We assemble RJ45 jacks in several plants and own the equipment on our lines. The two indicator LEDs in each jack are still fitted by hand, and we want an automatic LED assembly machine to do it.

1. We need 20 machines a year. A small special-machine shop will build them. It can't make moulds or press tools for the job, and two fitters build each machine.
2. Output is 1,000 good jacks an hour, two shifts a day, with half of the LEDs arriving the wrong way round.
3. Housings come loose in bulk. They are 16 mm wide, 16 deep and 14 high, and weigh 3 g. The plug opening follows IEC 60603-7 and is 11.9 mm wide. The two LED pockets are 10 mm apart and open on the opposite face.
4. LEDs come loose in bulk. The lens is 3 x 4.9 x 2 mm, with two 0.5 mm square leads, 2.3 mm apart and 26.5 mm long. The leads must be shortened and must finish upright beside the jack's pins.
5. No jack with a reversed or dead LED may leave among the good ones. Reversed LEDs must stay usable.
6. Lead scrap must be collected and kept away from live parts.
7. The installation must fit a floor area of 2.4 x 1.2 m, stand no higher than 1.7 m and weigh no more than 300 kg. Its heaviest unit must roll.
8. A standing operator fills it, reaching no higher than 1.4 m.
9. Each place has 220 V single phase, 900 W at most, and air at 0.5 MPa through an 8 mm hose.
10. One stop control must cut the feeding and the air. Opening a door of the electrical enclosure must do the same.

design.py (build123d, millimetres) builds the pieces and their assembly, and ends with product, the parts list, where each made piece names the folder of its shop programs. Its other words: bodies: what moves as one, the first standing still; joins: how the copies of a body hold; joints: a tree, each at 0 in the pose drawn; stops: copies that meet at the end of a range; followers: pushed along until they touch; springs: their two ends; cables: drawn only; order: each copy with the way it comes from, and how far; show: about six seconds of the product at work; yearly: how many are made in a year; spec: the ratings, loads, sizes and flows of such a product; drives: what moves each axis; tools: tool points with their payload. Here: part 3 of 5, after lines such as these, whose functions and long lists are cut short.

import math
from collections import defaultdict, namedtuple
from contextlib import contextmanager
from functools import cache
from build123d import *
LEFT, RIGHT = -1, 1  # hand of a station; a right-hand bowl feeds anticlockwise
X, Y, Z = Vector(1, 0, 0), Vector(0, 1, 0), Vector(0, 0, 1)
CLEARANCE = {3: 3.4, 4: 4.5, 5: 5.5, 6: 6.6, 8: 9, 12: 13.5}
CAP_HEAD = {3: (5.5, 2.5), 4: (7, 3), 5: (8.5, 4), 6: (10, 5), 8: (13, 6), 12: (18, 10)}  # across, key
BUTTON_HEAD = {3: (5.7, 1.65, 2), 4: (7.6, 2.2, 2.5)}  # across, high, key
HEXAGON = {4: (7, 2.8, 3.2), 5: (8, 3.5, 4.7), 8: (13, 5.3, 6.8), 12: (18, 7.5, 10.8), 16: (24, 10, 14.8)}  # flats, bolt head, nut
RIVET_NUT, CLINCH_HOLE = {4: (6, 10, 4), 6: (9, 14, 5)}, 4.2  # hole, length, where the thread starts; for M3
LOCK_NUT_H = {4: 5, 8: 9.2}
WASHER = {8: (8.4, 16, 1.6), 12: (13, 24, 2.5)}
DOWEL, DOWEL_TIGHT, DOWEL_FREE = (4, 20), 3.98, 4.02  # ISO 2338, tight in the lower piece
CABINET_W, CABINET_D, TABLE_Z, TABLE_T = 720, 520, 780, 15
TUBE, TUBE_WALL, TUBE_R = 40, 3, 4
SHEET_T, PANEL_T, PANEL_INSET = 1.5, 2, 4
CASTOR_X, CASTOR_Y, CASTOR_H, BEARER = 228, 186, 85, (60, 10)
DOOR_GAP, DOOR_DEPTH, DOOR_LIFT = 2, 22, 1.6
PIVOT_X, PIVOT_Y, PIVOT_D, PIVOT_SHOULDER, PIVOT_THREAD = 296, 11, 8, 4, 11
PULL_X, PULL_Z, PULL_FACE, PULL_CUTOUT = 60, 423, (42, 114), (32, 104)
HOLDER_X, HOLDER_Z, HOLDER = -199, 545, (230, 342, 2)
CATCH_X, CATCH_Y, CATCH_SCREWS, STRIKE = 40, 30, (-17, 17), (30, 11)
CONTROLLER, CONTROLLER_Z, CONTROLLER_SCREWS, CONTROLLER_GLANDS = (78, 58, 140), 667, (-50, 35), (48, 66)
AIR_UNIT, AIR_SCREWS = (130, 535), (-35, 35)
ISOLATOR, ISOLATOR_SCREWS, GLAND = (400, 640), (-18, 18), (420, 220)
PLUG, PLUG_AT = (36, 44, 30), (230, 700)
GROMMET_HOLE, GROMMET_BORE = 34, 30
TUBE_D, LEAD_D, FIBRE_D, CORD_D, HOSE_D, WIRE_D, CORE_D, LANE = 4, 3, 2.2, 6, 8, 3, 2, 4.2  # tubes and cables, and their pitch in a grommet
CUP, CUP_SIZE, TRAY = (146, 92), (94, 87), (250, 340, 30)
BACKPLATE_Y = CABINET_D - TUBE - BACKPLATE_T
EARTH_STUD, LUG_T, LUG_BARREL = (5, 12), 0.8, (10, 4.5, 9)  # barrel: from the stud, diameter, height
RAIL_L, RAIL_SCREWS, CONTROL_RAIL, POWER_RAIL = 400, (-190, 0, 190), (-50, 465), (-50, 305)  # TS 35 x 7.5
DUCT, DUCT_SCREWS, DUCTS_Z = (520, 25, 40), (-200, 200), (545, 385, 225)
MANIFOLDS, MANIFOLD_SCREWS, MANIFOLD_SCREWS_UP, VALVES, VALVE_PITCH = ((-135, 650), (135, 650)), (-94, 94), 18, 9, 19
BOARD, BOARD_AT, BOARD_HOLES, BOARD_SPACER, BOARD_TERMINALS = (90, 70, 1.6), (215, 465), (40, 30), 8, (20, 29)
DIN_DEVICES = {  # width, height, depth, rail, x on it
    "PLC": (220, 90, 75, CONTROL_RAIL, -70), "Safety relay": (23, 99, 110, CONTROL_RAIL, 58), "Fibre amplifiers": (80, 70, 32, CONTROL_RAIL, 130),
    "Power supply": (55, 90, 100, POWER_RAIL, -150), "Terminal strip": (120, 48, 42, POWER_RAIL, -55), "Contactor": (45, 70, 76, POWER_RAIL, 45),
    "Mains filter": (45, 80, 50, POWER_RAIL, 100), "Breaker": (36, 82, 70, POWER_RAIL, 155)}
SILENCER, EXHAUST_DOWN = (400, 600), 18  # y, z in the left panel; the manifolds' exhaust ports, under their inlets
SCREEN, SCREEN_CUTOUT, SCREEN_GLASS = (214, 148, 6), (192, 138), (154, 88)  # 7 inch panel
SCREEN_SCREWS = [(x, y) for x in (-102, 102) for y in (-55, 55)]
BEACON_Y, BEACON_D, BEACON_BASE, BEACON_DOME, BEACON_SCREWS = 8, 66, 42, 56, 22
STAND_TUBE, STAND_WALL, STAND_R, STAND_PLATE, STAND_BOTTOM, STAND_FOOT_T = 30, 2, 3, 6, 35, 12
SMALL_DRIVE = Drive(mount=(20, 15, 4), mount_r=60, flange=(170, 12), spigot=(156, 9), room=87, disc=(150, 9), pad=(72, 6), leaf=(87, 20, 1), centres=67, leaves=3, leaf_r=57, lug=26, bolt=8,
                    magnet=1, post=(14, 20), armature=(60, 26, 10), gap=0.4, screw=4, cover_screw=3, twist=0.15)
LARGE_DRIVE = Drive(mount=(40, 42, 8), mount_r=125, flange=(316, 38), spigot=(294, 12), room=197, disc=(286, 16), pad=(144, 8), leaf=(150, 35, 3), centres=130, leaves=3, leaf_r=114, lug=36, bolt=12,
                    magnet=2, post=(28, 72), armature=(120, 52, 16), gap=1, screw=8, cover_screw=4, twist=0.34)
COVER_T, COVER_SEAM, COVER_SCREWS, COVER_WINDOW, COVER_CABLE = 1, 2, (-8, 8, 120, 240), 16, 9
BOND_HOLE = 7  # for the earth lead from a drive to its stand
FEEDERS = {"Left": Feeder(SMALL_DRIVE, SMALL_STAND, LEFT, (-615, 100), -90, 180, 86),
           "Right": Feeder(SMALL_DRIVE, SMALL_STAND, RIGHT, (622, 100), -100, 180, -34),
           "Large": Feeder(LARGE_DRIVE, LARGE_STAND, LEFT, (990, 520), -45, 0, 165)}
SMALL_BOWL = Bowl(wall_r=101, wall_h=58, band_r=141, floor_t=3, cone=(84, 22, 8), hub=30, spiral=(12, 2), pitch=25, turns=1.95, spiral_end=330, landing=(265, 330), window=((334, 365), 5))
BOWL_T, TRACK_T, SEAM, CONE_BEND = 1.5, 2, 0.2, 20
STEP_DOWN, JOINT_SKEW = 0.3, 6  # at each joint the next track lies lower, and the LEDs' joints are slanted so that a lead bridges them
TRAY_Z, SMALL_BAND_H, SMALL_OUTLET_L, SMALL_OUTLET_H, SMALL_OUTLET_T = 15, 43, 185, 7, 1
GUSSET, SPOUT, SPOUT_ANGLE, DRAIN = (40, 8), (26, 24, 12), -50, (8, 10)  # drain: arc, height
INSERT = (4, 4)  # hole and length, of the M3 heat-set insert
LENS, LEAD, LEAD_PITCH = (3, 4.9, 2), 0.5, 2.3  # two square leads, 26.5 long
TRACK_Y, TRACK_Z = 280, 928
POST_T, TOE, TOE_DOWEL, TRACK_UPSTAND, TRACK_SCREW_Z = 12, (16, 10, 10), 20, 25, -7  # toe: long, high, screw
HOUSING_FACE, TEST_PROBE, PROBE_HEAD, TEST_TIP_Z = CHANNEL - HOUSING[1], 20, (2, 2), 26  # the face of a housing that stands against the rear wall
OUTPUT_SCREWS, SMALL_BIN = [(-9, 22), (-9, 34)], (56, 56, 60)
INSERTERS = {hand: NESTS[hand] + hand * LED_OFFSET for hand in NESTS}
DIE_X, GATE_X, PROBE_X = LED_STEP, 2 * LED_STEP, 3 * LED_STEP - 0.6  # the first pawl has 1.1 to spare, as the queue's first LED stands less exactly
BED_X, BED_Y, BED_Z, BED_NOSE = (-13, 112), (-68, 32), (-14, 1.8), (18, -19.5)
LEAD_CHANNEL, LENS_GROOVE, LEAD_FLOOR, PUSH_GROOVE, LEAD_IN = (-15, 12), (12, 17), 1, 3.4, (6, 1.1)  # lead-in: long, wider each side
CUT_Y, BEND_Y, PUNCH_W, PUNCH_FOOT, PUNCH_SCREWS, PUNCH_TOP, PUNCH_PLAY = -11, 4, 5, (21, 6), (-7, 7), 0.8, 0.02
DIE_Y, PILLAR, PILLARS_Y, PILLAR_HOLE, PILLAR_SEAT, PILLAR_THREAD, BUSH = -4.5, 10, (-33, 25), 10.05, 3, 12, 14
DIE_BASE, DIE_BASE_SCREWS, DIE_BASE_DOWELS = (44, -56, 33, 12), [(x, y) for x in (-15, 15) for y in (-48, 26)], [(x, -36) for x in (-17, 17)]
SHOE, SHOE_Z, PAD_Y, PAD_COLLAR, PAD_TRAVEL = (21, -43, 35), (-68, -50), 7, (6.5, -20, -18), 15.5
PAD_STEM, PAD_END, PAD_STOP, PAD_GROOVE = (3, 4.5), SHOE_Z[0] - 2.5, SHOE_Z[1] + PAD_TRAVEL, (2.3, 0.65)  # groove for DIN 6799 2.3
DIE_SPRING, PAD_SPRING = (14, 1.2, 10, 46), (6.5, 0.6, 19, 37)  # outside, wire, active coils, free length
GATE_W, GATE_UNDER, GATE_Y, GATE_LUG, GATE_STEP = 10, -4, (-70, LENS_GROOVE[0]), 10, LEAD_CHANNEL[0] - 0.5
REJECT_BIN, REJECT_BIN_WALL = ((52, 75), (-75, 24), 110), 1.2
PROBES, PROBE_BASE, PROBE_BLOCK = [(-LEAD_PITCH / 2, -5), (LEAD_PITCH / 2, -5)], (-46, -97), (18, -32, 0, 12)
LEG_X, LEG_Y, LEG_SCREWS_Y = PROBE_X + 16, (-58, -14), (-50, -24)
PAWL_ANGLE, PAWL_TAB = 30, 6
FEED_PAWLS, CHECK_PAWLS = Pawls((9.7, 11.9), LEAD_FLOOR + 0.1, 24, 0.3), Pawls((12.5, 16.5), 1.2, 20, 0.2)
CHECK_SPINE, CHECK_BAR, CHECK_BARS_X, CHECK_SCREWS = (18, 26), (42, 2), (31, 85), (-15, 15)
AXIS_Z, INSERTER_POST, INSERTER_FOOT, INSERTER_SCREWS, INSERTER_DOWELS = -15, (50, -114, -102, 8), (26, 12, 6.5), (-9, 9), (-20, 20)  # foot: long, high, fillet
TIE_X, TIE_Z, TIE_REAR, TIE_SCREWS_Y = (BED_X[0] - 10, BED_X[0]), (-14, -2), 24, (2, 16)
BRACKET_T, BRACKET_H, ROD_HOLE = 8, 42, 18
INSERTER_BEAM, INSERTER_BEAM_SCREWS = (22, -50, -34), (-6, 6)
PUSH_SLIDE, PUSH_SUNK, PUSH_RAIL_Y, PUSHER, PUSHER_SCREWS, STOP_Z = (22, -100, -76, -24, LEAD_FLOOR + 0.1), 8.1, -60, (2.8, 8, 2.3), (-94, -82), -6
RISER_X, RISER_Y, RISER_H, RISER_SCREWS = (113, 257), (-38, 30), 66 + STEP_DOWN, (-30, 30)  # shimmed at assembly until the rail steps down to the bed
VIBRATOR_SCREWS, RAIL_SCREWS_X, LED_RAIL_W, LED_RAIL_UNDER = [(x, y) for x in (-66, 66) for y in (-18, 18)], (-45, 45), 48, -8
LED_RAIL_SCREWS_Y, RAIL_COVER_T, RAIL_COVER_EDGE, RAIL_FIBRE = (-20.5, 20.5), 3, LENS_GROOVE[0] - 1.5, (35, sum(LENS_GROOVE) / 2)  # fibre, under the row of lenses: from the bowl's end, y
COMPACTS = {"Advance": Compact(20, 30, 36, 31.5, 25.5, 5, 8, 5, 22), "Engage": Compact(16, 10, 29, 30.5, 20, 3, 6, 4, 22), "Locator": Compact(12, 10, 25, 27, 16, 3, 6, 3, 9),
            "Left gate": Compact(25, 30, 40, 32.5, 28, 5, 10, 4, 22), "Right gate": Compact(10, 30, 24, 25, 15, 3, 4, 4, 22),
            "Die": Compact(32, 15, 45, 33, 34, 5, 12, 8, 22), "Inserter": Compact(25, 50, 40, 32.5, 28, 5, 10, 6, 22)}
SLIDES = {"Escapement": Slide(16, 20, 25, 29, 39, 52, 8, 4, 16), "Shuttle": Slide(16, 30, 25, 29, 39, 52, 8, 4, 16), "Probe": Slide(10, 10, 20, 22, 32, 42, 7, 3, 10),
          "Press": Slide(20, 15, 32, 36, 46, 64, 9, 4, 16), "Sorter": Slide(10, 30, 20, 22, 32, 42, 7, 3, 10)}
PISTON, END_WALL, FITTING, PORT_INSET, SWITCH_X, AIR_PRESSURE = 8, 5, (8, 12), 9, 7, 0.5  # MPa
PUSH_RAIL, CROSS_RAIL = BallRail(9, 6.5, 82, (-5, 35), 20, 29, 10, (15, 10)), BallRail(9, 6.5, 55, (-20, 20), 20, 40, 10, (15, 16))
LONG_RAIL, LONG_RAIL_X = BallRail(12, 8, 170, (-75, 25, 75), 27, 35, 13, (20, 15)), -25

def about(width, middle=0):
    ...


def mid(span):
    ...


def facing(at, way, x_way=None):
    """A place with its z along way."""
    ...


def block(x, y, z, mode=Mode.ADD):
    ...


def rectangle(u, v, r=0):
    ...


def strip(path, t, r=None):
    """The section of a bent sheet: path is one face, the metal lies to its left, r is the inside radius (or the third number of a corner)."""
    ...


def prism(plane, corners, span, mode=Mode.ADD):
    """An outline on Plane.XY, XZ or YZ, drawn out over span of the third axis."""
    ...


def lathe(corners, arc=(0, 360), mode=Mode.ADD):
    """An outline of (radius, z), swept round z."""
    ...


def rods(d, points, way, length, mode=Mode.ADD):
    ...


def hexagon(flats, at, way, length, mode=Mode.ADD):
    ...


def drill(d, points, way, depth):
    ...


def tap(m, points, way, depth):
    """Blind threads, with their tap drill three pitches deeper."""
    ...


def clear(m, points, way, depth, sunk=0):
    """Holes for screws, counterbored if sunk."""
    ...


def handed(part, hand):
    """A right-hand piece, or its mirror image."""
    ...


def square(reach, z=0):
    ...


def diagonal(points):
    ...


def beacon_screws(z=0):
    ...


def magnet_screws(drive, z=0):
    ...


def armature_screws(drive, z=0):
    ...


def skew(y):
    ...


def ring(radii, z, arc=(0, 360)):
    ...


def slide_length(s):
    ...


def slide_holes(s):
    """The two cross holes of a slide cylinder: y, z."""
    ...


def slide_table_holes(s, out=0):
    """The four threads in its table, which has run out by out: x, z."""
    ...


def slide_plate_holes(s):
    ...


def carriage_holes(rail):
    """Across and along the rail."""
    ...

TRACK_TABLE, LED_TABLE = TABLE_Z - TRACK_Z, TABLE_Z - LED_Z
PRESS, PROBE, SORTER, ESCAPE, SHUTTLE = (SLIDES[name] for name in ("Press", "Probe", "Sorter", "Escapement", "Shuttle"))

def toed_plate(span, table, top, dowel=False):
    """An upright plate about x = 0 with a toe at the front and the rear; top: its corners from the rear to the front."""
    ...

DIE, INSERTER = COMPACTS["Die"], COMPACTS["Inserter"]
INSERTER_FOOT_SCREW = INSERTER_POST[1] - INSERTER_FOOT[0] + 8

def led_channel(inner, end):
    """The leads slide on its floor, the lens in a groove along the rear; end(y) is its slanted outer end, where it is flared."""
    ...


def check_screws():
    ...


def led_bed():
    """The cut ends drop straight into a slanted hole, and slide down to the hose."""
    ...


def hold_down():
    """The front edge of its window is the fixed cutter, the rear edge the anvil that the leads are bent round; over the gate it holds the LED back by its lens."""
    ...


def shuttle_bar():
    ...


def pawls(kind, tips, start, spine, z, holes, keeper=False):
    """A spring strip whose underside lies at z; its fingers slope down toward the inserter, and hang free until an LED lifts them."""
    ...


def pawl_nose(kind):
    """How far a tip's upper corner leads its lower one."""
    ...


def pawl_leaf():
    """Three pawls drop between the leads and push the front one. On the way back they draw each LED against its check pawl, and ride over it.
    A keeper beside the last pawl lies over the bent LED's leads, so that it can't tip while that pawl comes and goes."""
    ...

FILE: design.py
@cache
def check_leaf():
    """Three fixed pawls drop behind the lenses; the ramp of the fourth holds the queue, until a feed pawl draws the first LED under it. Each lifts with 0.35 N."""
    lens_top = LEAD_FLOOR + (LEAD + LENS[2]) / 2
    stop = PROBE_X - LENS[0] / 2 - (lens_top - CHECK_PAWLS.tip_z) / math.tan(math.radians(PAWL_ANGLE))
    tips = [x + LENS[0] / 2 + 0.1 + pawl_nose(CHECK_PAWLS) for x in (0, DIE_X, GATE_X)] + [stop]
    return pawls(CHECK_PAWLS, tips, CHECK_BARS_X[0] - CHECK_BAR[0] / 2, CHECK_SPINE, BED_Z[1] + CHECK_BAR[1], [x for x, _ in check_screws()])


@cache
def make_check_bar():
    with BuildPart() as p:
        block(about(CHECK_BAR[0]), CHECK_SPINE, (0, CHECK_BAR[1]))
        clear(3, [(x, mid(CHECK_SPINE)) for x in CHECK_SCREWS], Z, CHECK_BAR[1])
    return p.part


@cache
def make_left_check_leaf():
    return handed(check_leaf(), LEFT)


@cache
def make_right_check_leaf():
    return handed(check_leaf(), RIGHT)


@cache
def make_left_led_bed():
    return handed(led_bed(), LEFT)


@cache
def make_right_led_bed():
    return handed(led_bed(), RIGHT)


@cache
def make_hold_down_plate():
    return handed(hold_down(), RIGHT)


@cache
def make_left_shuttle_bar():
    return handed(shuttle_bar(), LEFT)


@cache
def make_right_shuttle_bar():
    return handed(shuttle_bar(), RIGHT)


@cache
def make_left_pawl_leaf():
    return handed(pawl_leaf(), LEFT)


@cache
def make_right_pawl_leaf():
    return handed(pawl_leaf(), RIGHT)


@cache
def make_bed_leg():
    with BuildPart() as p:
        toed_plate(LEG_Y, LED_TABLE, [(LEG_Y[1], BED_Z[0]), (LEG_Y[0], BED_Z[0])])
        tap(5, [(0, y, BED_Z[0]) for y in LEG_SCREWS_Y], -Z, 12)
        drill(PROBE.screw, [(-POST_T / 2, PROBE_BASE[0] + y, PROBE_BASE[1] + z) for y, z in slide_holes(PROBE)], X, POST_T)
    return p.part


@cache
def make_polarity_block():
    w, front, rear, t = PROBE_BLOCK
    with BuildPart() as p:
        block(about(w), (front, rear), (0, t))
        drill(1.4, PROBES, Z, t)
        clear(PROBE.screw, [(x, PROBE_BASE[0] + y, t) for x, y in slide_plate_holes(PROBE)], -Z, t, sunk=5)
    return p.part


@cache
def make_reject_gate():
    """A trapdoor. Shut, its tongue is the floor of the channel and its end the front wall of the lens's groove; drawn back, it lets a reversed LED fall."""
    (front, rear), w, top = GATE_Y, GATE_W - 0.08, BED_Z[1] - 0.1
    with BuildPart() as p:
        prism(Plane.YZ, [(front, AXIS_Z - 6), (front + GATE_LUG, AXIS_Z - 6), (front + GATE_LUG, GATE_UNDER, 3.5), (rear, GATE_UNDER), (rear, LEAD_FLOOR), (GATE_STEP, LEAD_FLOOR), (GATE_STEP, top), (front, top)], about(w))
        drill(4, [(0, front, AXIS_Z)], Y, GATE_LUG)
    return p.part


@cache
def make_reject_bin():
    """It stands on the table under the gate, draws out to the front, and is tipped back into the bowl; about the middle of its underside."""
    (x, y, high), t = REJECT_BIN, REJECT_BIN_WALL
    w, length = x[1] - x[0], y[1] - y[0]
    with BuildPart() as p:
        prism(Plane.XY, rectangle(about(w), about(length), 3), (0, high))
        prism(Plane.XY, rectangle(about(w - 2 * t), about(length - 2 * t), 3 - t), (t, high), Mode.SUBTRACT)
    return p.part


@cache
def make_die_base():
    w, front, rear, t = DIE_BASE
    with BuildPart() as p:
        block(about(w), (front, rear), (0, t))
        clear(5, [(x, y, t) for x, y in DIE_BASE_SCREWS], -Z, t, sunk=5.5)
        drill(DOWEL_FREE, DIE_BASE_DOWELS, Z, t)
        clear(5, [(0, y, 0) for y in PILLARS_Y], Z, t, sunk=5.5)
        drill(PILLAR_HOLE, [(0, y, t) for y in PILLARS_Y], -Z, PILLAR_SEAT)
        drill(DIE.screw, [(x, DIE_Y + y) for x, y, _ in diagonal(square(DIE.pitch / 2))], Z, t)
    return p.part


PILLAR_L = BED_Z[0] - LED_TABLE - DIE_BASE[3] + 2 * PILLAR_SEAT


@cache
def make_guide_pillar():
    with BuildPart() as p:
        rods(PILLAR, [(0, 0)], Z, PILLAR_L)
        chamfer(p.edges().filter_by(GeomType.CIRCLE), 0.5)
        tap(5, [(0, 0, 0)], Z, PILLAR_THREAD)
        tap(5, [(0, 0, PILLAR_L)], -Z, PILLAR_THREAD)
    return p.part


SHOE_T = SHOE_Z[1] - SHOE_Z[0]


@cache
def make_die_shoe():
    w, front, rear = SHOE
    with BuildPart() as p:
        prism(Plane.XY, rectangle(about(w), (front, rear), 6), (0, SHOE_T))
        drill(BUSH, [(0, y) for y in PILLARS_Y], Z, SHOE_T)
        drill(DIE.stud, [(0, DIE_Y)], Z, SHOE_T)
        drill(3.2, [(0, PAD_Y)], Z, SHOE_T)
        tap(3, [(x, DIE_Y, SHOE_T) for x in PUNCH_SCREWS], -Z, 8)
    return p.part


PUNCH_Y, PUNCH_H, PUNCH_RAKE = (CUT_Y + 0.05, BEND_Y - 0.7), PUNCH_TOP - SHOE_Z[1], 8


@cache
def make_lead_punch():
    """Its raked front edge shears the leads; its rear face then wipes them up. The heel is stoned to a radius of 0.3"""
    (w, t), half = PUNCH_FOOT, PUNCH_W / 2
    drop = (PUNCH_Y[1] - PUNCH_Y[0]) * math.tan(math.radians(PUNCH_RAKE))
    with BuildPart() as p:
        prism(Plane.XZ, [(-w / 2, 0), (w / 2, 0), (w / 2, t), (half, t, 1.6), (half, PUNCH_H), (-half, PUNCH_H), (-half, t, 1.6), (-w / 2, t)], PUNCH_Y)
        prism(Plane.YZ, [(PUNCH_Y[0], PUNCH_H), (PUNCH_Y[1], PUNCH_H - drop), (PUNCH_Y[1], PUNCH_H)], about(w), Mode.SUBTRACT)
        clear(3, [(x, DIE_Y) for x in PUNCH_SCREWS], Z, t)
    return p.part


@cache
def make_pressure_pad():
    """A sprung pin that clamps the leads under the anvil; z as for the LED unit."""
    (collar, low, high), (groove, width), (stem, stop) = PAD_COLLAR, PAD_GROOVE, (d / 2 for d in PAD_STEM)
    with BuildPart() as p:
        lathe([(0, PAD_END), (stem, PAD_END), (stem, PAD_STOP), (stop, PAD_STOP), (stop, low), (collar / 2, low), (collar / 2, high), (stem, high), (stem, PUNCH_TOP), (0, PUNCH_TOP)])
        lathe(rectangle((groove / 2, stem), (SHOE_Z[0] - width, SHOE_Z[0])), mode=Mode.SUBTRACT)
    return p.part




@cache
def make_die_spring():
    return ring((DIE_SPRING[0] / 2 - DIE_SPRING[1], DIE_SPRING[0] / 2), (0, BED_Z[0] - SHOE_Z[1]))


@cache
def make_pad_spring():
    return ring((PAD_SPRING[0] / 2 - PAD_SPRING[1], PAD_SPRING[0] / 2), (0, PAD_COLLAR[1] - SHOE_Z[1]))


@cache
def make_inserter_post():
    (w, front, rear, top), (long, high, r) = INSERTER_POST, INSERTER_FOOT
    with BuildPart() as p:
        prism(Plane.YZ, [(front - long, LED_TABLE), (rear, LED_TABLE), (rear, top), (front, top), (front, LED_TABLE + high, r), (front - long, LED_TABLE + high)], about(w))
        clear(6, [(x, INSERTER_FOOT_SCREW, LED_TABLE) for x in INSERTER_SCREWS], Z, high)
        drill(DOWEL_FREE, [(x, INSERTER_FOOT_SCREW, LED_TABLE) for x in INSERTER_DOWELS], Z, high)
        clear(4, [(x, front, mid(TIE_Z)) for x in about(2 * mid(TIE_X))], Y, rear - front, sunk=4.5)
        drill(ROD_HOLE, [(0, front, AXIS_Z)], Y, rear - front)
        drill(INSERTER.screw, [(x, front, AXIS_Z + z) for x, z, _ in square(INSERTER.pitch / 2)], Y, rear - front)
        clear(4, [(x, front, mid(INSERTER_BEAM[1:])) for x in INSERTER_BEAM_SCREWS], Y, rear - front)
    return p.part


@cache
def make_inserter_tie():
    """It takes the inserter's thrust from the post straight to the bed; about its own middle line."""
    w, h = TIE_X[1] - TIE_X[0], TIE_Z[1] - TIE_Z[0]
    with BuildPart() as p:
        block(about(w), (INSERTER_POST[2], TIE_REAR), about(h))
        tap(4, [(0, INSERTER_POST[2], 0)], Y, 11)
        clear(4, [(-w / 2, y, 0) for y in TIE_SCREWS_Y], X, w)
    return p.part


def gate_screws(c):
    points = square(c.pitch / 2)
    return points if c.bore > 20 else diagonal(points)

def gate_bracket(hand, c):
    """It is clamped between the inserter's cylinder and its post; seen from the front."""
    with BuildPart() as p:
        prism(Plane.XY, rectangle(sorted((-hand * BRACKET_H / 2, hand * (GATE_X + c.side / 2 + 1))), about(BRACKET_H), 2), (0, BRACKET_T))
        drill(ROD_HOLE, [(0, 0)], Z, BRACKET_T)
        clear(INSERTER.screw, square(INSERTER.pitch / 2), Z, BRACKET_T)
        drill(c.rod + 8, [(hand * GATE_X, 0)], Z, BRACKET_T)
        drill(c.screw, [(hand * GATE_X + x, y) for x, y, _ in gate_screws(c)], Z, BRACKET_T)
    return p.part


@cache
def make_left_gate_bracket():
    return gate_bracket(LEFT, COMPACTS["Left gate"])


@cache
def make_right_gate_bracket():
    return gate_bracket(RIGHT, COMPACTS["Right gate"])


@cache
def make_inserter_beam():
    w, bottom, top = INSERTER_BEAM
    with BuildPart() as p:
        block(about(w), (INSERTER_POST[2], BED_NOSE[1]), (bottom, top))
        tap(4, [(x, INSERTER_POST[2], (bottom + top) / 2) for x in INSERTER_BEAM_SCREWS], Y, 10)
        tap(3, [(0, PUSH_RAIL_Y + y, top) for y in PUSH_RAIL.holes], -Z, 8)
    return p.part


PUSH_CARRIAGE_Y = PUSH_RAIL_Y - (PUSH_RAIL.length - PUSH_RAIL.block_l) / 2 + 0.5


def push_slide_screws():
    return [(u, PUSH_CARRIAGE_Y + v, PUSH_SLIDE[4]) for u, v in carriage_holes(PUSH_RAIL)]


@cache
def make_inserter_slide():
    w, front, rear, bottom, top = PUSH_SLIDE
    with BuildPart() as p:
        block(about(w + 2), (front, rear), (bottom, top))
        clear(3, push_slide_screws(), -Z, top - bottom, sunk=PUSH_SUNK)
        tap(3, [(0, y, top) for y in PUSHER_SCREWS], -Z, 8)
        tap(INSERTER.stud, [(0, front, AXIS_Z)], Y, 10)
    return p.part


@cache
def make_pusher():
    (w, high, tip), (_, front, rear, _, bottom) = PUSHER, PUSH_SLIDE
    side = [(4, front), (4, rear), (w / 2, rear + 8, 10), (w / 2, tip)]
    with BuildPart() as p:
        prism(Plane.XY, side + [(-x, *rest) for x, *rest in side[::-1]], (bottom, bottom + high))
        clear(3, [(0, y, bottom) for y in PUSHER_SCREWS], Z, high)
    return p.part


@cache
def make_riser():
    """About the middle of its underside, on the line of the LED rail."""
    with BuildPart() as p:
        block(about(RISER_X[1] - RISER_X[0]), RISER_Y, (0, RISER_H))
        clear(6, [(x, 0, RISER_H) for x in RISER_SCREWS], -Z, RISER_H, sunk=18)
        tap(4, [(x, y, RISER_H) for x, y in VIBRATOR_SCREWS], -Z, 10)
    return p.part


def led_rail_span(hand):
    """From the bed to the bowl's outlet, 1 short of each, about the middle of the riser: at its front edge and at its rear edge."""
    bowl = abs(FEEDERS["Left" if hand == LEFT else "Right"].at[0])
    return (BED_X[1] + 1 - mid(RISER_X), bowl - SMALL_OUTLET_L - 1 - abs(INSERTERS[hand]) - mid(RISER_X))


def led_rail_screws(hand, z):
    """Two at the rear and two at the front go through into the vibrator; the front ones and the last hold the cover."""
    front, rear = LED_RAIL_SCREWS_Y
    return [(x, y, z) for y in (rear, front) for x in RAIL_SCREWS_X] + [(led_rail_span(hand)[1] - 16, front, z)]


def led_rail(hand):
    t, screws, (inner, outer), (front, rear) = BED_Z[1] - LED_RAIL_UNDER, led_rail_screws(hand, LED_RAIL_UNDER), led_rail_span(hand), about(LED_RAIL_W)
    with BuildPart() as p:
        prism(Plane.XY, [(inner, front), (outer - skew(LED_RAIL_W), front), (outer, rear), (inner - skew(LED_RAIL_W), rear)], (LED_RAIL_UNDER, BED_Z[1]))
        led_channel(inner - skew(LED_RAIL_W), lambda y: outer - skew(rear - y))
        clear(3, screws[:4], Z, t)
        drill(3, screws[4:] + [(outer - RAIL_FIBRE[0], RAIL_FIBRE[1], LED_RAIL_UNDER)], Z, t)
    return handed(p.part, hand)


def rail_cover(hand):
    """It covers the leads only, as the lenses stand higher; its slanted end meets their tips first."""
    (inner, outer), front = led_rail_span(hand), -LED_RAIL_W / 2 - 1.5
    with BuildPart() as p:
        prism(Plane.XY, [(inner, front), (outer - LEAD_IN[0], front), (outer - LEAD_IN[0], LEAD_CHANNEL[0]), (outer - 25, RAIL_COVER_EDGE), (inner, RAIL_COVER_EDGE)], (0, RAIL_COVER_T))
        clear(3, led_rail_screws(hand, 0)[2:], Z, RAIL_COVER_T)
    return handed(p.part, hand)


@cache
def make_left_led_rail():
    return led_rail(LEFT)


@cache
def make_right_led_rail():
    return led_rail(RIGHT)


@cache
def make_left_rail_cover():
    return rail_cover(LEFT)


@cache
def make_right_rail_cover():
    return rail_cover(RIGHT)


# ---------------------------------------------------------------- bought parts, to their catalogue sizes

@cache
def make_cap_screw(m, length):  # ISO 4762
    d, key = CAP_HEAD[m]
    with BuildPart() as p:
        lathe([(0, -length), (m / 2, -length), (m / 2, 0), (d / 2, 0), (d / 2, 0.9 * m), (d / 2 - 0.1 * m, m), (0, m)])
        hexagon(key, (0, 0, m), -Z, 0.55 * m, Mode.SUBTRACT)
    return p.part


@cache
def make_button_screw(m, length):  # ISO 7380
    d, high, key = BUTTON_HEAD[m]
    with BuildPart() as p:
        lathe([(0, -length), (m / 2, -length), (m / 2, 0), (d / 2, 0), (d / 2, 0.15 * high), (0.36 * d, 0.7 * high), (0.22 * d, high), (0, high)])
        hexagon(key, (0, 0, high), -Z, 0.6 * high, Mode.SUBTRACT)
    return p.part


@cache
def make_bolt(m, length):  # ISO 4017
    with BuildPart() as p:
        rods(m, [(0, 0)], -Z, length)
        hexagon(HEXAGON[m][0], (0, 0, 0), Z, HEXAGON[m][1])
    return p.part


@cache
def make_nut(m, thin=False):  # ISO 4032, ISO 4035
    high = m / 2 if thin else HEXAGON[m][2]
    with BuildPart() as p:
        hexagon(HEXAGON[m][0], (0, 0, 0), Z, high)
        drill(m, [(0, 0)], Z, high)
    return p.part


@cache
def make_lock_nut(m):  # ISO 10511
    flats, _, high = HEXAGON[m]
    with BuildPart() as p:
        hexagon(flats, (0, 0, 0), Z, high)
        rods(0.9 * flats, [(0, 0)], Z, LOCK_NUT_H[m])
        drill(m, [(0, 0)], Z, LOCK_NUT_H[m])
    return p.part


@cache
def make_dowel():  # ISO 2338
    d, length = DOWEL
    return turned([(0, 0), (0.4 * d, 0), (d / 2, 0.1 * d), (d / 2, length - 0.1 * d), (0.4 * d, length), (0, length)])


@cache
def make_rivet_nut(m):
    """As set: flush with the tube's face at z = 0, with its bulge behind the wall."""
    hole, length, plain = RIVET_NUT[m]
    r, bulge = hole / 2 + 0.03, hole / 2 + 1
    return turned([(m / 2, -length), (r, -length), (r, -TUBE_WALL - 1.5), (bulge, -TUBE_WALL - 1), (bulge, -TUBE_WALL), (r, -TUBE_WALL), (r, 0), (m / 2 + 0.2, 0), (m / 2 + 0.2, -plain), (m / 2, -plain)])


@cache
def make_clinch_nut():
    return turned([(1.5, -0.9), (CLINCH_HOLE / 2, -0.9), (CLINCH_HOLE / 2, 0), (3.15, 0), (3.15, 1.5), (1.5, 1.5)])


@cache
def make_washer(m):  # ISO 7089
    bore, d, t = WASHER[m]
    return ring((bore / 2, d / 2), (0, t))


def turned(corners):
    with BuildPart() as p:
        lathe(corners)
    return p.part


@cache
def make_e_clip():  # DIN 6799
    with BuildPart() as p:
        lathe(rectangle((1.15, 3), (0, 0.6)))
        block((0, 3), about(1.9), (0, 0.6), Mode.SUBTRACT)
    return p.part


FOOT_PAD_H, STAND_PAD_H = 26, 12


@cache
def make_foot_pad():
    return turned([(0, 0), (38, 0), (38, 8, 3), (16, FOOT_PAD_H - 2), (12, FOOT_PAD_H), (0, FOOT_PAD_H)])


@cache
def make_foot_stem():
    with BuildPart() as p:
        rods(20, [(0, 0, FOOT_PAD_H)], Z, 10)
        rods(16, [(0, 0, FOOT_PAD_H + 10)], Z, 95)
    return p.part


@cache
def make_stand_foot():
    return turned([(0, 0), (30, 0), (30, 7, 2), (10, STAND_PAD_H), (6, STAND_PAD_H), (6, 70), (0, 70)])


@cache
def make_castor():
    wheel, trail = 63, 18
    with BuildPart() as p:
        rods(10, [(0, 0)], Z, 12)
        rods(44, [(0, 0)], -Z, 12)
        for x in ((-16, -13), (13, 16)):
            prism(Plane.YZ, [(-16, -12), (16, -12), (trail + 10, wheel / 2 - CASTOR_H - 8, 6), (trail - 10, wheel / 2 - CASTOR_H - 8, 6)], x)
        rods(wheel, [(-12, trail, wheel / 2 - CASTOR_H)], X, 24)
        rods(10, [(-18, trail, wheel / 2 - CASTOR_H)], X, 36)
    return p.part


@cache
def make_door_pivot():  # shoulder screw
    with BuildPart() as p:
        lathe([(0, -PIVOT_THREAD), (3, -PIVOT_THREAD), (3, 0), (PIVOT_D / 2, 0), (PIVOT_D / 2, PIVOT_SHOULDER), (6.5, PIVOT_SHOULDER), (6.5, PIVOT_SHOULDER + 5), (0, PIVOT_SHOULDER + 5)])
        hexagon(4, (0, 0, PIVOT_SHOULDER + 5), -Z, 3, Mode.SUBTRACT)
    return p.part


@cache
def make_door_pull():
    w, h = (size - 0.4 for size in PULL_CUTOUT)
    with BuildPart() as p:
        prism(Plane.XY, rectangle(about(PULL_FACE[0]), about(PULL_FACE[1]), 2), (0, 2))
        prism(Plane.XY, rectangle(about(w), about(h), 2), (-15, 0))
        for side in (-1, 1):
            prism(Plane.XZ, [(side * w / 2, -SHEET_T - 0.1), (side * (w / 2 + 0.7), -SHEET_T - 0.1), (side * w / 2, -6)], about(30))
        prism(Plane.XY, rectangle(about(w - 3), about(h - 3), 2), (-13.5, 0), Mode.SUBTRACT)
        prism(Plane.XY, rectangle(about(w - 10), about(h - 14), 3), (0, 2), Mode.SUBTRACT)
    return p.part


@cache
def make_sheet_holder():
    w, h, t = HOLDER
    with BuildPart() as p:
        block(about(w), about(h), (0, t))
        block(about(w - 24), about(h - 36), (t / 2, t), Mode.SUBTRACT)
    return p.part


@cache
def make_door_catch():
    with BuildPart() as p:
        block(about(44), about(2 * (CATCH_Y - DOOR_DEPTH)), (-3, 0))
        block(about(26), about(2 * (CATCH_Y - DOOR_DEPTH)), (-14, -3))
        clear(3, [(x, 0) for x in CATCH_SCREWS], -Z, 3)
    return p.part


def bushing(wall, hole=GROMMET_HOLE, bore=GROMMET_BORE, nose=2, seal=0):
    """z = 0 is the outside of the wall, and its lip springs out behind it; seal: the thickness of an insert that closes round the lines and grips them."""
    waist = hole / 2 + (0.4 if seal else 0.05)
    inside = [(0, nose), (0, nose - seal), (bore / 2, nose - seal)] if seal else [(bore / 2, nose, 1)]
    return turned([(bore / 2, -wall - 1.5), (hole / 2 - 0.5, -wall - 1.5), (waist + 0.55, -wall), (waist, -wall), (waist, 0), (hole / 2 + 2, 0), (hole / 2 + 2, nose, 1), *inside])


@cache
def make_cover_grommet():
    return bushing(COVER_T + 0.2, COVER_CABLE, CORD_D - 0.4, nose=6)


@cache
def make_stand_bushing():
    return bushing(STAND_PLATE, BOND_HOLE, WIRE_D + 1)


@cache
def make_earth_stud():
    m, length = EARTH_STUD
    return turned([(0, 0), (m / 2, 0), (m / 2, length - 0.5), (m / 2 - 0.5, length), (0, length)])


@cache
def make_earth_lock_washer():  # DIN 6798 A, drawn flat
    return ring((2.65, 5), (0, LUG_T))


@cache
def make_earth_lug():
    reach, d, height = LUG_BARREL
    with BuildPart() as p:
        rods(10, [(0, 0, 0)], Z, LUG_T)
        block((0, reach), about(d - 0.5), (0, LUG_T))
        rods(d, [(reach, 0, 0)], Z, height)
        drill(5.3, [(0, 0, 0)], Z, LUG_T)
    return p.part


@cache
def make_table_bushing():
    return bushing(TABLE_T, seal=2)


@cache
def make_panel_bushing():
    return bushing(PANEL_T, nose=5, seal=5)


@cache
def make_drain_plug():
    """About the axis of its bowl."""
    r, (arc, high) = SMALL_BOWL.band_r, DRAIN
    with BuildPart() as p:
        lathe(rectangle((r - BOWL_T, r), about(high + 0.1, high / 2)), about(arc + 0.04))
        lathe(rectangle((r, r + 8), (0.1, high + 2)), about(arc - 1))
    return p.part


@cache
def make_heat_set_insert():
    return ring((1.5, INSERT[0] / 2), (-INSERT[1], 0))


@cache
def make_parts_cup():
    return turned([(0, 0), (CUP_SIZE[0] / 2, 0, 3), (CUP_SIZE[0] / 2, CUP_SIZE[1], 2), (CUP_SIZE[0] / 2 - 5, CUP_SIZE[1], 2), (CUP_SIZE[0] / 2 - 5, 4), (0, 4)])


def bin_of(size):
    with BuildPart() as p:
        prism(Plane.XY, rectangle(about(size[0]), about(size[1]), 5), (0, size[2]))
        prism(Plane.XY, rectangle(about(size[0] - 4), about(size[1] - 4), 3), (2, size[2]), Mode.SUBTRACT)
    return p.part


@cache
def make_small_bin():
    return bin_of(SMALL_BIN)


@cache
def make_parts_tray():
    return bin_of(TRAY)


@cache
def make_mains_plug():  # GB 2099, 10 A
    w, length, high = PLUG
    with BuildPart() as p:
        prism(Plane.XY, [(-8, -length / 2), (8, -length / 2), (w / 2, 0, 10), (w / 2, length / 2), (-w / 2, length / 2), (-w / 2, 0, 10)], (0, high))
        for x, z, lean in ((0, 22, 0), (-7, 9, -30), (7, 9, 30)):
            with Locations(Pos(x, length / 2 + 9, z) * Rot(0, lean, 0)):
                Box(1.5, 18, 6.4)
    return p.part


@cache
def make_feeder_controller():
    """Its back lies on z = 0; y is up."""
    deep, w, h = CONTROLLER
    with BuildPart() as p:
        prism(Plane.XY, rectangle(about(w), about(h), 2), (0, deep))
        rods(17, [(0, 42, deep)], Z, 13)
        block(about(20), (-12, 12), (deep, deep + 4))
        rods(11, [(0, -42, deep)], Z, 6)
        rods(12, [(0, -h / 2, z) for z in CONTROLLER_GLANDS], -Y, 8)
        tap(4, [(0, z) for z in CONTROLLER_SCREWS], Z, 8)
    return p.part


@cache
def make_air_unit():
    """Shut-off valve, filter-regulator, pressure switch and dump valve; its back lies on z = 0, y is up."""
    with BuildPart() as p:
        block(about(110), about(40), (0, 36))
        rods(30, [(-5, -20, 20)], -Y, 60)
        rods(28, [(-5, 0, 36)], Z, 4)
        rods(14, [(-42, -20, 24)], -Y, 18)  # G1/4 inlet, 8 mm push-in
        rods(14, [(55, 0, 22)], X, 10)
        block((24, 50), (-50, -20), (6, 32))
        tap(4, [(y, 0) for y in AIR_SCREWS], Z, 8)
    return p.part


@cache
def make_isolator():
    with BuildPart() as p:
        block(about(48), about(48), (0, 10))
        rods(36, [(0, 0, 10)], Z, 6)
        block(about(8), about(36), (16, 30))
        rods(22, [(0, 0)], -Z, 45)
        tap(4, [(0, z) for z in ISOLATOR_SCREWS], Z, 7)
    return p.part


@cache
def make_mains_gland():
    return turned([(4.5, -8), (8, -8), (8, 0), (10.5, 0), (10.5, 20), (7.5, 25), (4.5, 25)])


@cache
def make_exhaust_silencer():
    return turned([(0, -20), (7, -20), (7, -8), (8, -8), (8, 0), (11, 0), (11, 6), (9, 6), (8, 26, 2), (0, 26)])


@cache
def make_gland_nut():
    return ring((8, 11), (0, 5))


@cache
def make_din_rail():  # TS 35 x 7.5
    with BuildPart() as p:
        prism(Plane.YZ, strip([(-17.5, 6.5), (-13.5, 6.5), (-13.5, 0), (13.5, 0), (13.5, 6.5), (17.5, 6.5)], 1, 0.5), about(RAIL_L))
        clear(4, [(x, 0) for x in RAIL_SCREWS], Z, 1)
    return p.part


@cache
def make_din_device(name):
    """z = 0 is the backplate; two catches reach behind the rail's lips."""
    w, h, deep, *_ = DIN_DEVICES[name]
    with BuildPart() as p:
        block(about(w), about(h), (7.5, 0.7 * deep))
        block(about(w), about(0.55 * h), (0.7 * deep, deep))
        for side in (-1, 1):
            prism(Plane.YZ, [(side * y, z) for y, z in ((17.55, 7.5), (17.55, 6.45), (17, 6.45), (17.8, 3.5), (18.8, 3.5), (18.8, 7.5))], about(w - 4))
    return p.part


@cache
def make_wire_duct():
    length, w, deep = DUCT
    with BuildPart() as p:
        block(about(length), about(w), (0, deep))
        block(about(length), about(w - 3), (1.5, deep), Mode.SUBTRACT)
        with GridLocations(20, 0, 25, 1):
            block(about(10), about(w), (10, deep), Mode.SUBTRACT)
        clear(4, [(x, 0) for x in DUCT_SCREWS], Z, 1.5)
    return p.part


def valve_ports():
    return [((k - VALVES // 2) * VALVE_PITCH, y, 62) for k in range(VALVES) for y in (-7, 9)]


@cache
def make_valve_manifold():
    with BuildPart() as p:
        block(about(200), about(58), (0, 25))
        with GridLocations(VALVE_PITCH, 0, VALVES, 1):
            block(about(VALVE_PITCH - 1), (-70, 29), (25, 52))
        rods(9, valve_ports(), -Z, 10)
        for side in (-1, 1):
            rods(14, [(side * 100, y, 12.5) for y in (0, -EXHAUST_DOWN)], side * X, 12)
        clear(4, [(x, MANIFOLD_SCREWS_UP) for x in MANIFOLD_SCREWS], Z, 25)
    return p.part


@cache
def make_board_spacer():
    return ring((1.6, 3), (0, BOARD_SPACER))


@cache
def make_touch_panel():
    w, h, t = SCREEN
    with BuildPart() as p:
        prism(Plane.XY, rectangle(about(w), about(h), 4), (0, t))
        block(about(SCREEN_CUTOUT[0] - 2), about(SCREEN_CUTOUT[1] - 2), (-26, 0))
        block(about(SCREEN_GLASS[0]), about(SCREEN_GLASS[1], 4), (t - 2, t), Mode.SUBTRACT)
        drill(3, SCREEN_SCREWS, Z, t - 0.8)
    return p.part


@cache
def make_touch_glass():
    with BuildPart() as p:
        block(about(SCREEN_GLASS[0]), about(SCREEN_GLASS[1], 4), (SCREEN[2] - 2, SCREEN[2] - 1))
    return p.part


@cache
def make_beacon_base():
    with BuildPart() as p:
        lathe([(0, 0), (BEACON_D / 2 - 4, 0), (BEACON_D / 2 - 4, 6), (BEACON_D / 2, 8), (BEACON_D / 2, BEACON_BASE), (0, BEACON_BASE)])
        tap(4, beacon_screws(), Z, 8)
    return p.part


@cache
def make_beacon_dome():
    r, top = BEACON_D / 2, BEACON_BASE + BEACON_DOME
    return turned([(r - 2, BEACON_BASE), (r, BEACON_BASE), (r - 1, top, 26), (0, top), (0, top - 2), (r - 3, top - 2, 24)])


@cache
def make_selector_switch():
    return turned([(0, -30), (7, -30), (7, -14), (8, -14), (8, 0), (12, 0), (12, 8), (11, 20, 2), (0, 20)])


@cache
def make_stop_button():
    return turned([(0, -30), (7, -30), (7, -14), (8, -14), (8, 0), (10, 0), (10, 6), (6, 6), (6, 10), (12, 10), (12, 17, 4), (0, 18)])


def rubber_mount(drive):
    d, high, m = drive.mount
    return turned([(0, -STAND_PLATE - 1.25 * m), (m / 2, -STAND_PLATE - 1.25 * m), (m / 2, 0), (d / 2, 0), (d / 2, high), (m / 2, high), (m / 2, high + 2 * m), (0, high + 2 * m)])


def magnet_height(drive):
    return drive.room - 2 * drive.pad[1] - drive.post[1] - drive.armature[2] - drive.gap


def magnet(drive):
    """An E core with its potted coil, on a foot."""
    k, high = drive.magnet, magnet_height(drive)
    with BuildPart() as p:
        block(about(26 * k), about(66 * k), (0, 4 * k))
        block(about(57 * k), about(26 * k), (4 * k, high))
        for side in (-1, 1):
            block(about(9.5 * k, side * 14.25 * k), about(26 * k), (high - 4 * k, high), Mode.SUBTRACT)
        prism(Plane.XY, rectangle(about(38 * k), about(44 * k), 5 * k), (high - 27 * k, high - 4 * k))
        clear(drive.screw, magnet_screws(drive), Z, 4 * k)
    return p.part


def armature(drive):
    length, w, t = drive.armature
    with BuildPart() as p:
        block(about(length), about(w), (0, t))
        drill(drive.screw, armature_screws(drive), Z, t)
    return p.part


@cache
def make_small_armature():
    return armature(SMALL_DRIVE)


@cache
def make_large_armature():
    return armature(LARGE_DRIVE)


@cache
def make_small_rubber_mount():
    return rubber_mount(SMALL_DRIVE)


@cache
def make_large_rubber_mount():
    return rubber_mount(LARGE_DRIVE)


@cache
def make_small_magnet():
    return magnet(SMALL_DRIVE)


@cache
def make_large_magnet():
    return magnet(LARGE_DRIVE)


VIBRATOR_H, VIBRATOR_BAR, VIBRATOR_THROW = LED_RAIL_UNDER + STEP_DOWN - LED_TABLE - RISER_H, (120, 16), 0.1


@cache
def make_vibrator_body():
    top = VIBRATOR_H - VIBRATOR_BAR[1]
    with BuildPart() as p:
        block(about(RISER_X[1] - RISER_X[0]), about(LED_RAIL_W + 2), (0, 6))
        prism(Plane.XZ, [(-60, 6), (44, 6), (60, top), (-44, top)], about(LED_RAIL_W))
        block(about(40 + 2 * VIBRATOR_THROW), about(20.1), (top - 10, top), Mode.SUBTRACT)
        block(about(40 + 2 * VIBRATOR_THROW), about(26.1), (top - 14.1, top - 9.95), Mode.SUBTRACT)
        clear(4, VIBRATOR_SCREWS, Z, 6)
    return p.part


@cache
def make_vibrator_bar():
    (length, t), under = VIBRATOR_BAR, VIBRATOR_H - VIBRATOR_BAR[1]
    with BuildPart() as p:
        block(about(length), about(LED_RAIL_W + 2), (under + 0.05, VIBRATOR_H))
        block(about(40), about(20), (under - 10, under + 0.05))
        block(about(40), about(26), (under - 14, under - 10))
        tap(3, [(x, y, VIBRATOR_H) for x in RAIL_SCREWS_X for y in LED_RAIL_SCREWS_Y], -Z, 8)
    return p.part


def compact_length(c):
    return c.dead + c.stroke


def compact_sunk(c):
    return 8 if c.screw == 5 else 4


def stud_length(c):
    return 1.5 * c.stud + 1 if c.stud < 5 else c.stud + 3


def compact_ports(c):
    """The mouths of the two throttles, and where the switches' lead leaves; all face +y."""
    return [(0, c.side / 2 + FITTING[1], z) for z in (-PORT_INSET, PORT_INSET - compact_length(c))] + [(SWITCH_X, c.side / 2 + 3, -compact_length(c) / 2)]


@cache
def make_compact_body(name):
    """The rod leaves at z = 0, upward."""
    c = COMPACTS[name]
    length, corners = compact_length(c), square(c.pitch / 2)
    with BuildPart() as p:
        prism(Plane.XY, rectangle(about(c.side), about(c.side), 3), (-length, 0))
        drill(c.bore, [(0, 0, END_WALL - length)], Z, PISTON + c.stroke)
        drill(c.rod + 0.06, [(0, 0, 0)], -Z, length - END_WALL)
        lathe(rectangle((0.3 * c.bore, 0.42 * c.bore + 1), (-length, 1.5 - length)), mode=Mode.SUBTRACT)  # circlip of the end cap
        drill(CLEARANCE[c.screw], corners, -Z, length)
        drill(CAP_HEAD[c.screw][0] + 0.5, corners, -Z, compact_sunk(c))
        drill(CAP_HEAD[c.screw][0] + 0.5, square(c.pitch / 2, -length), Z, compact_sunk(c))
        rods(FITTING[0], compact_ports(c)[:2], -Y, FITTING[1])
        block(about(4, SWITCH_X), (c.side / 2, c.side / 2 + 3), (4 - length, -4))  # reed switches
    return p.part


@cache
def make_compact_rod(name):
    """Piston, rod and floating coupling, drawn in."""
    c = COMPACTS[name]
    back = END_WALL - compact_length(c)
    with BuildPart() as p:
        rods(c.bore - 0.06, [(0, 0, back)], Z, PISTON)
        rods(c.rod, [(0, 0, back)], Z, c.reach - back)
        if c.reach > 15:
            hexagon(c.rod + 2, (0, 0, c.reach), -Z, 12)
        rods(c.stud, [(0, 0, c.reach)], Z, stud_length(c))
    return p.part


def slide_ports(s):
    """The mouths of the two throttles, which face -y, and where the switches' lead leaves, which faces -z."""
    return [(0, -FITTING[1], z) for z in (PORT_INSET, slide_length(s) - PORT_INSET)] + [(0, s.body - 5, 0)]


def slide_sunk(s):
    return s.screw + 0.5


@cache
def make_slide_body(name):
    """The table lies on its +y side, and runs out along +z."""
    s = SLIDES[name]
    length, axis = slide_length(s), s.bore / 2 + 2
    with BuildPart() as p:
        block(about(s.width), (0, s.body), (0, length))
        prism(Plane.XY, [(-1.5, s.body), (1.5, s.body), (2.5, s.body + 4), (-2.5, s.body + 4)], (0, length))  # ball rail
        drill(s.bore, [(0, axis, END_WALL)], Z, PISTON + s.stroke)
        drill(0.4 * s.bore + 0.06, [(0, axis, END_WALL)], Z, length)
        drill(CLEARANCE[s.screw], [(-s.width / 2, y, z) for y, z in slide_holes(s)], X, s.width)
        for side in (-1, 1):
            drill(CAP_HEAD[s.screw][0] + 0.5, [(side * s.width / 2, y, z) for y, z in slide_holes(s)], -side * X, slide_sunk(s))
        rods(FITTING[0], slide_ports(s)[:2], Y, FITTING[1])
    return p.part


@cache
def make_slide_table(name):
    """Table, end plate, rod and piston, drawn in."""
    s = SLIDES[name]
    length, axis = slide_length(s), s.bore / 2 + 2
    with BuildPart() as p:
        block(about(s.width - 1), (s.body + 1, s.height), (6, length + 1))
        block(about(s.width - 1), (1, s.height), (length + 1, length + 1 + s.plate))
        prism(Plane.XY, [(-1.55, s.body), (1.55, s.body), (2.56, s.body + 4.05), (-2.56, s.body + 4.05)], (0, length + 1), Mode.SUBTRACT)
        rods(s.bore - 0.06, [(0, axis, END_WALL)], Z, PISTON)
        rods(0.4 * s.bore, [(0, axis, END_WALL)], Z, length + 1 - END_WALL)
        drill(s.screw, [(x, s.height, z) for x, z in slide_table_holes(s)], -Y, 7.5)
        drill(s.screw, [(x, y, length + 1) for x, y in slide_plate_holes(s)], Z, s.plate)
    return p.part


def ball_rail(rail):
    """Along y, with a race in each flank."""
    with BuildPart() as p:
        block(about(rail.w), about(rail.length), (0, rail.h))
        for side in (-1, 1):
            block(about(1.6, side * rail.w / 2), about(rail.length), (rail.h - 3, rail.h - 1.5), Mode.SUBTRACT)
        drill(3.5, [(0, y) for y in rail.holes], Z, rail.h)
        drill(6, [(0, y, rail.h) for y in rail.holes], -Z, 3.5)
    return p.part


def carriage(rail):
    with BuildPart() as p:
        block(about(rail.block_w), about(rail.block_l), (2, rail.top))
        block(about(rail.w + 0.06), about(rail.block_l), (0, rail.h + 0.03), Mode.SUBTRACT)
        for side in (-1, 1):
            block(about(1.54, side * rail.w / 2), about(rail.block_l), (rail.h - 2.97, rail.h - 1.53))
        drill(3, [(u, v, rail.top) for u, v in carriage_holes(rail)], -Z, 4.5)
    return p.part


@cache
def make_pusher_rail():
    return ball_rail(PUSH_RAIL)


@cache
def make_pusher_carriage():
    return carriage(PUSH_RAIL)


@cache
def make_cross_rail():
    return ball_rail(CROSS_RAIL)


@cache
def make_cross_carriage():
    return carriage(CROSS_RAIL)


@cache
def make_long_rail():
    return ball_rail(LONG_RAIL)


@cache
def make_long_carriage():
    return carriage(LONG_RAIL)


@cache
def make_shock_absorber():
    return turned([(0, 0), (3, 0), (3, 3), (4, 3), (4, 42), (0, 42)])


@cache
def make_die_bush():
    return ring((PILLAR / 2 + 0.02, BUSH / 2 + 0.02), (0, SHOE_T))


def probe(length, head=None):
    """Its press ring lies 10 from its lower end, which may have a head (across, long)."""
    tip = [(head[0] / 2, 0), (head[0] / 2, head[1]), (0.7, head[1])] if head else [(0.7, 0)]
    return turned([(0, 0), *tip, (0.7, 9.5), (0.745, 10), (0.745, 11.5), (0.7, 12), (0.7, length), (0, length)])


@cache
def make_polarity_probe():
    return probe(34)


@cache
def make_test_probe():
    return probe(TEST_PROBE, PROBE_HEAD)


def fibre_head(thread):
    with BuildPart() as p:
        rods(3, [(0, 0)], -Z, thread)
        hexagon(5.5, (0, 0, 0), Z, 2.5)
        rods(3, [(0, 0)], Z, 9)
    return p.part


@cache
def make_fibre_sensor():
    return fibre_head(3)


@cache
def make_bed_sensor():
    return fibre_head(14.5)


@cache
def make_rail_sensor():
    return fibre_head(7.5)


# ---------------------------------------------------------------- where each copy goes, in the order of assembly

# Every screw in a feeder, on a rail or on a moving slide goes in with thread locker, which has no join of its own here
places, bodies, joins, joints, stops, drives, springs, followers = defaultdict(list), {"frame": []}, [], [], [], [], [], []
steps = [[]]  # the order of assembly, and the groups that are being built aside
fasteners, terminals = {}, {}
WORLD, APPROACH = Location(), 150


def way_in(frame, way):
    return (frame * Pos(way)).position - frame.position


def point_in(frame, point):
    return (frame * Pos(Vector(point))).position


def numbers(vector):
    return [round(v, 4) + 0 for v in vector]


def copy_of(name, place, body=None):
    places[name].append(place)
    copy = f"{name}-{len(places[name])}"
    if body:
        bodies.setdefault(body, []).append(copy)
    return copy


def step(copies, way=Z, travel=None):
    """travel: how far it comes along way, or the straight moves that take it out."""
    how = {"path": [numbers(move) for move in travel]} if isinstance(travel, list) else {"from": numbers(way), "travel": travel or APPROACH}
    steps[-1].append({"put": copies, **(how if steps[-1] else {})})


def put(name, place, way=Z, body=None, travel=None):
    copy = copy_of(name, place, body)
    step([copy], way, travel)
    return copy


def put_all(name, many, way=Z, body=None, travel=None):
    copies = [copy_of(name, place, body) for place in many]
    step(copies, way, travel)
    return copies


@contextmanager
def group(name, way=Z, travel=None):
    """What is put inside is built aside, and goes in as one."""
    steps.append([])
    yield
    aside = steps.pop()
    steps[-1].append({"group": name, "steps": aside})
    step(["@" + name], way, travel)


def screws(m, length, frame, points, out, body=None, kind="Cap screw", travel=None):
    """Screws whose heads bear at points, and face out."""
    name, out = f"{kind} M{m}x{length}", way_in(frame, out)
    fasteners[name] = {"Cap screw": "ISO4762", "Button screw": "ISO7380", "Bolt": "ISO4017"}[kind] + f" M{m}x{length}"
    return put_all(name, [facing(point_in(frame, point), out) for point in points], out, body, travel or length + 2)


def join(how, one, *others):
    joins.extend([one, other, how] for other in others)


def dowels(tight_in, frame, points):
    """Driven in from above; points are their middles."""
    join("press", tight_in, *put_all("Dowel", [frame * Pos(Vector(q) - Z * DOWEL[1] / 2) for q in points], travel=DOWEL[1] + 4))


def terminal(name, frame, point, way, body="frame"):
    terminals[name] = (body, point_in(frame, point), way_in(frame, way))


def rivet_nuts(m, tube_copy, points, out):
    join("crimp", tube_copy, *put_all(f"Rivet nut M{m}", [facing(point, out) for point in points], out, travel=RIVET_NUT[m][1] + 2))


def earth_point(name, face, sheet=None, t=0, body=None):
    """Lock washer and ring lug on a bare face: under a nut on a clinch stud in a sheet of thickness t, or else under a screw."""
    out, (m, length) = way_in(face, Z), EARTH_STUD
    if sheet:
        join("press", put("Earth stud", face * Pos(0, 0, -t), -out, body), sheet)
    for k, piece in enumerate(("Earth lock washer", "Earth lug") + ("Nut M5",) * bool(sheet)):
        put(piece, face * Pos(0, 0, k * LUG_T), out, body, length)
    if not sheet:
        screws(m, 10, face, [(0, 0, 2 * LUG_T)], Z)
    terminal(f"{name} earth", face, (LUG_BARREL[0], 0, LUG_T + LUG_BARREL[2]), Z, body or "frame")


def air_axis(name, parts, bore, rod, stroke, frame, speed, on="frame", out=False):
    """A slide along z of its cylinder's frame; out: it is drawn with the rod out. It is rated by its pull; its push is the peak."""
    push, pull = (math.floor(AIR_PRESSURE * math.pi * (bore ** 2 - d ** 2) / 4) for d in (0, rod))
    ends = [-stroke, 0] if out else [0, stroke]
    joints.append({"name": name, "type": "slide", "on": on, "moves": name, "at": numbers(frame.position), "axis": numbers(way_in(frame, Z)), "range": ends})
    stops.extend({"joint": name, "at": end, "between": parts[::-1]} for end in ends)
    drives.append({"joint": name, "by": parts, "rated": pull, "peak": push, "speed": speed})

def compact(kind, name, frame, speed, length, on="frame", every=False, out=False):
    """A compact cylinder, screwed on from behind; its rod goes into the slide."""
    c, fixed = COMPACTS[kind], None if on == "frame" else on
    parts = [copy_of(f"{kind} cylinder", frame, fixed), copy_of(f"{kind} rod", frame * Pos(0, 0, c.stroke * out), name)]
    upright = kind == "Die"
    step(parts, way_in(frame, Z if upright else -Z), None if upright else c.reach + c.stroke * out + stud_length(c) + 2)
    corners = square(c.pitch / 2, -compact_sunk(c) if upright else compact_sunk(c) - compact_length(c))
    screws(c.screw, length, frame, corners if every is True else corners[1:3] if every == "other" else diagonal(corners), Z if upright else -Z, fixed)
    air_axis(name, parts, c.bore, c.rod, c.stroke, frame, speed, on, out)
    for label, point, way in zip(("A", "B", "switches"), compact_ports(c), (Y, Y, Y)):
        terminal(f"{name} {label}", frame, point, way, on)
    return parts


def slide(kind, name, frame, side, speed, length, out=False):
    """A slide cylinder, screwed on through its flank from side (1 or -1 along its x)."""
    s = SLIDES[kind]
    parts = [copy_of(f"{kind} cylinder", frame), copy_of(f"{kind} table", frame * Pos(0, 0, s.stroke * out), name)]
    step(parts, way_in(frame, side * X))
    screws(s.screw, length, frame, [(side * (s.width / 2 - slide_sunk(s)), y, z) for y, z in slide_holes(s)], side * X)
    air_axis(name, parts, s.bore, 0.4 * s.bore, s.stroke, frame, speed, out=out)
    for label, point, way in zip(("A", "B", "switches"), slide_ports(s), (-Y, -Y, -Z)):
        terminal(f"{name} {label}", frame, point, way)
    return parts


def aimed(at, z_way, y_way):
    return facing(at, z_way, y_way.cross(z_way))


def ball_guide(kind, rail, frame, along, on, body):
    """A carriage that stands over a screw is pushed aside for it."""
    parts = [copy_of(f"{kind} rail", frame, on)] + [copy_of(f"{kind} carriage", frame * Pos(0, y, 0), body) for y in along]
    step(parts)
    for y in rail.holes:
        screws(3, 10, frame, [(0, y, rail.h - 3.5)], Z, on)
        over = [(copy, at) for copy, at in zip(parts[1:], along) if abs(at - y) < rail.block_l / 2 + 3]
        if over:
            steps[-1][-1]["aside"] = {copy: numbers(way_in(frame, Y * (y - at + math.copysign(rail.block_l / 2 + 4, at - y)))) for copy, at in over}


def fibre(name, frame, point, out, kind="Fibre sensor", body=None):
    place = facing(point_in(frame, point), out)
    put(kind, place, out, body, 17)
    terminal(name, place, (0, 0, 9), Z, body or "frame")


SIDES = {LEFT: "left", RIGHT: "right"}
TABLE, TRACK = Pos(0, 0, TABLE_Z), Pos(0, TRACK_Y, TRACK_Z)
BACK = facing((0, BACKPLATE_Y, 0), -Y, X)
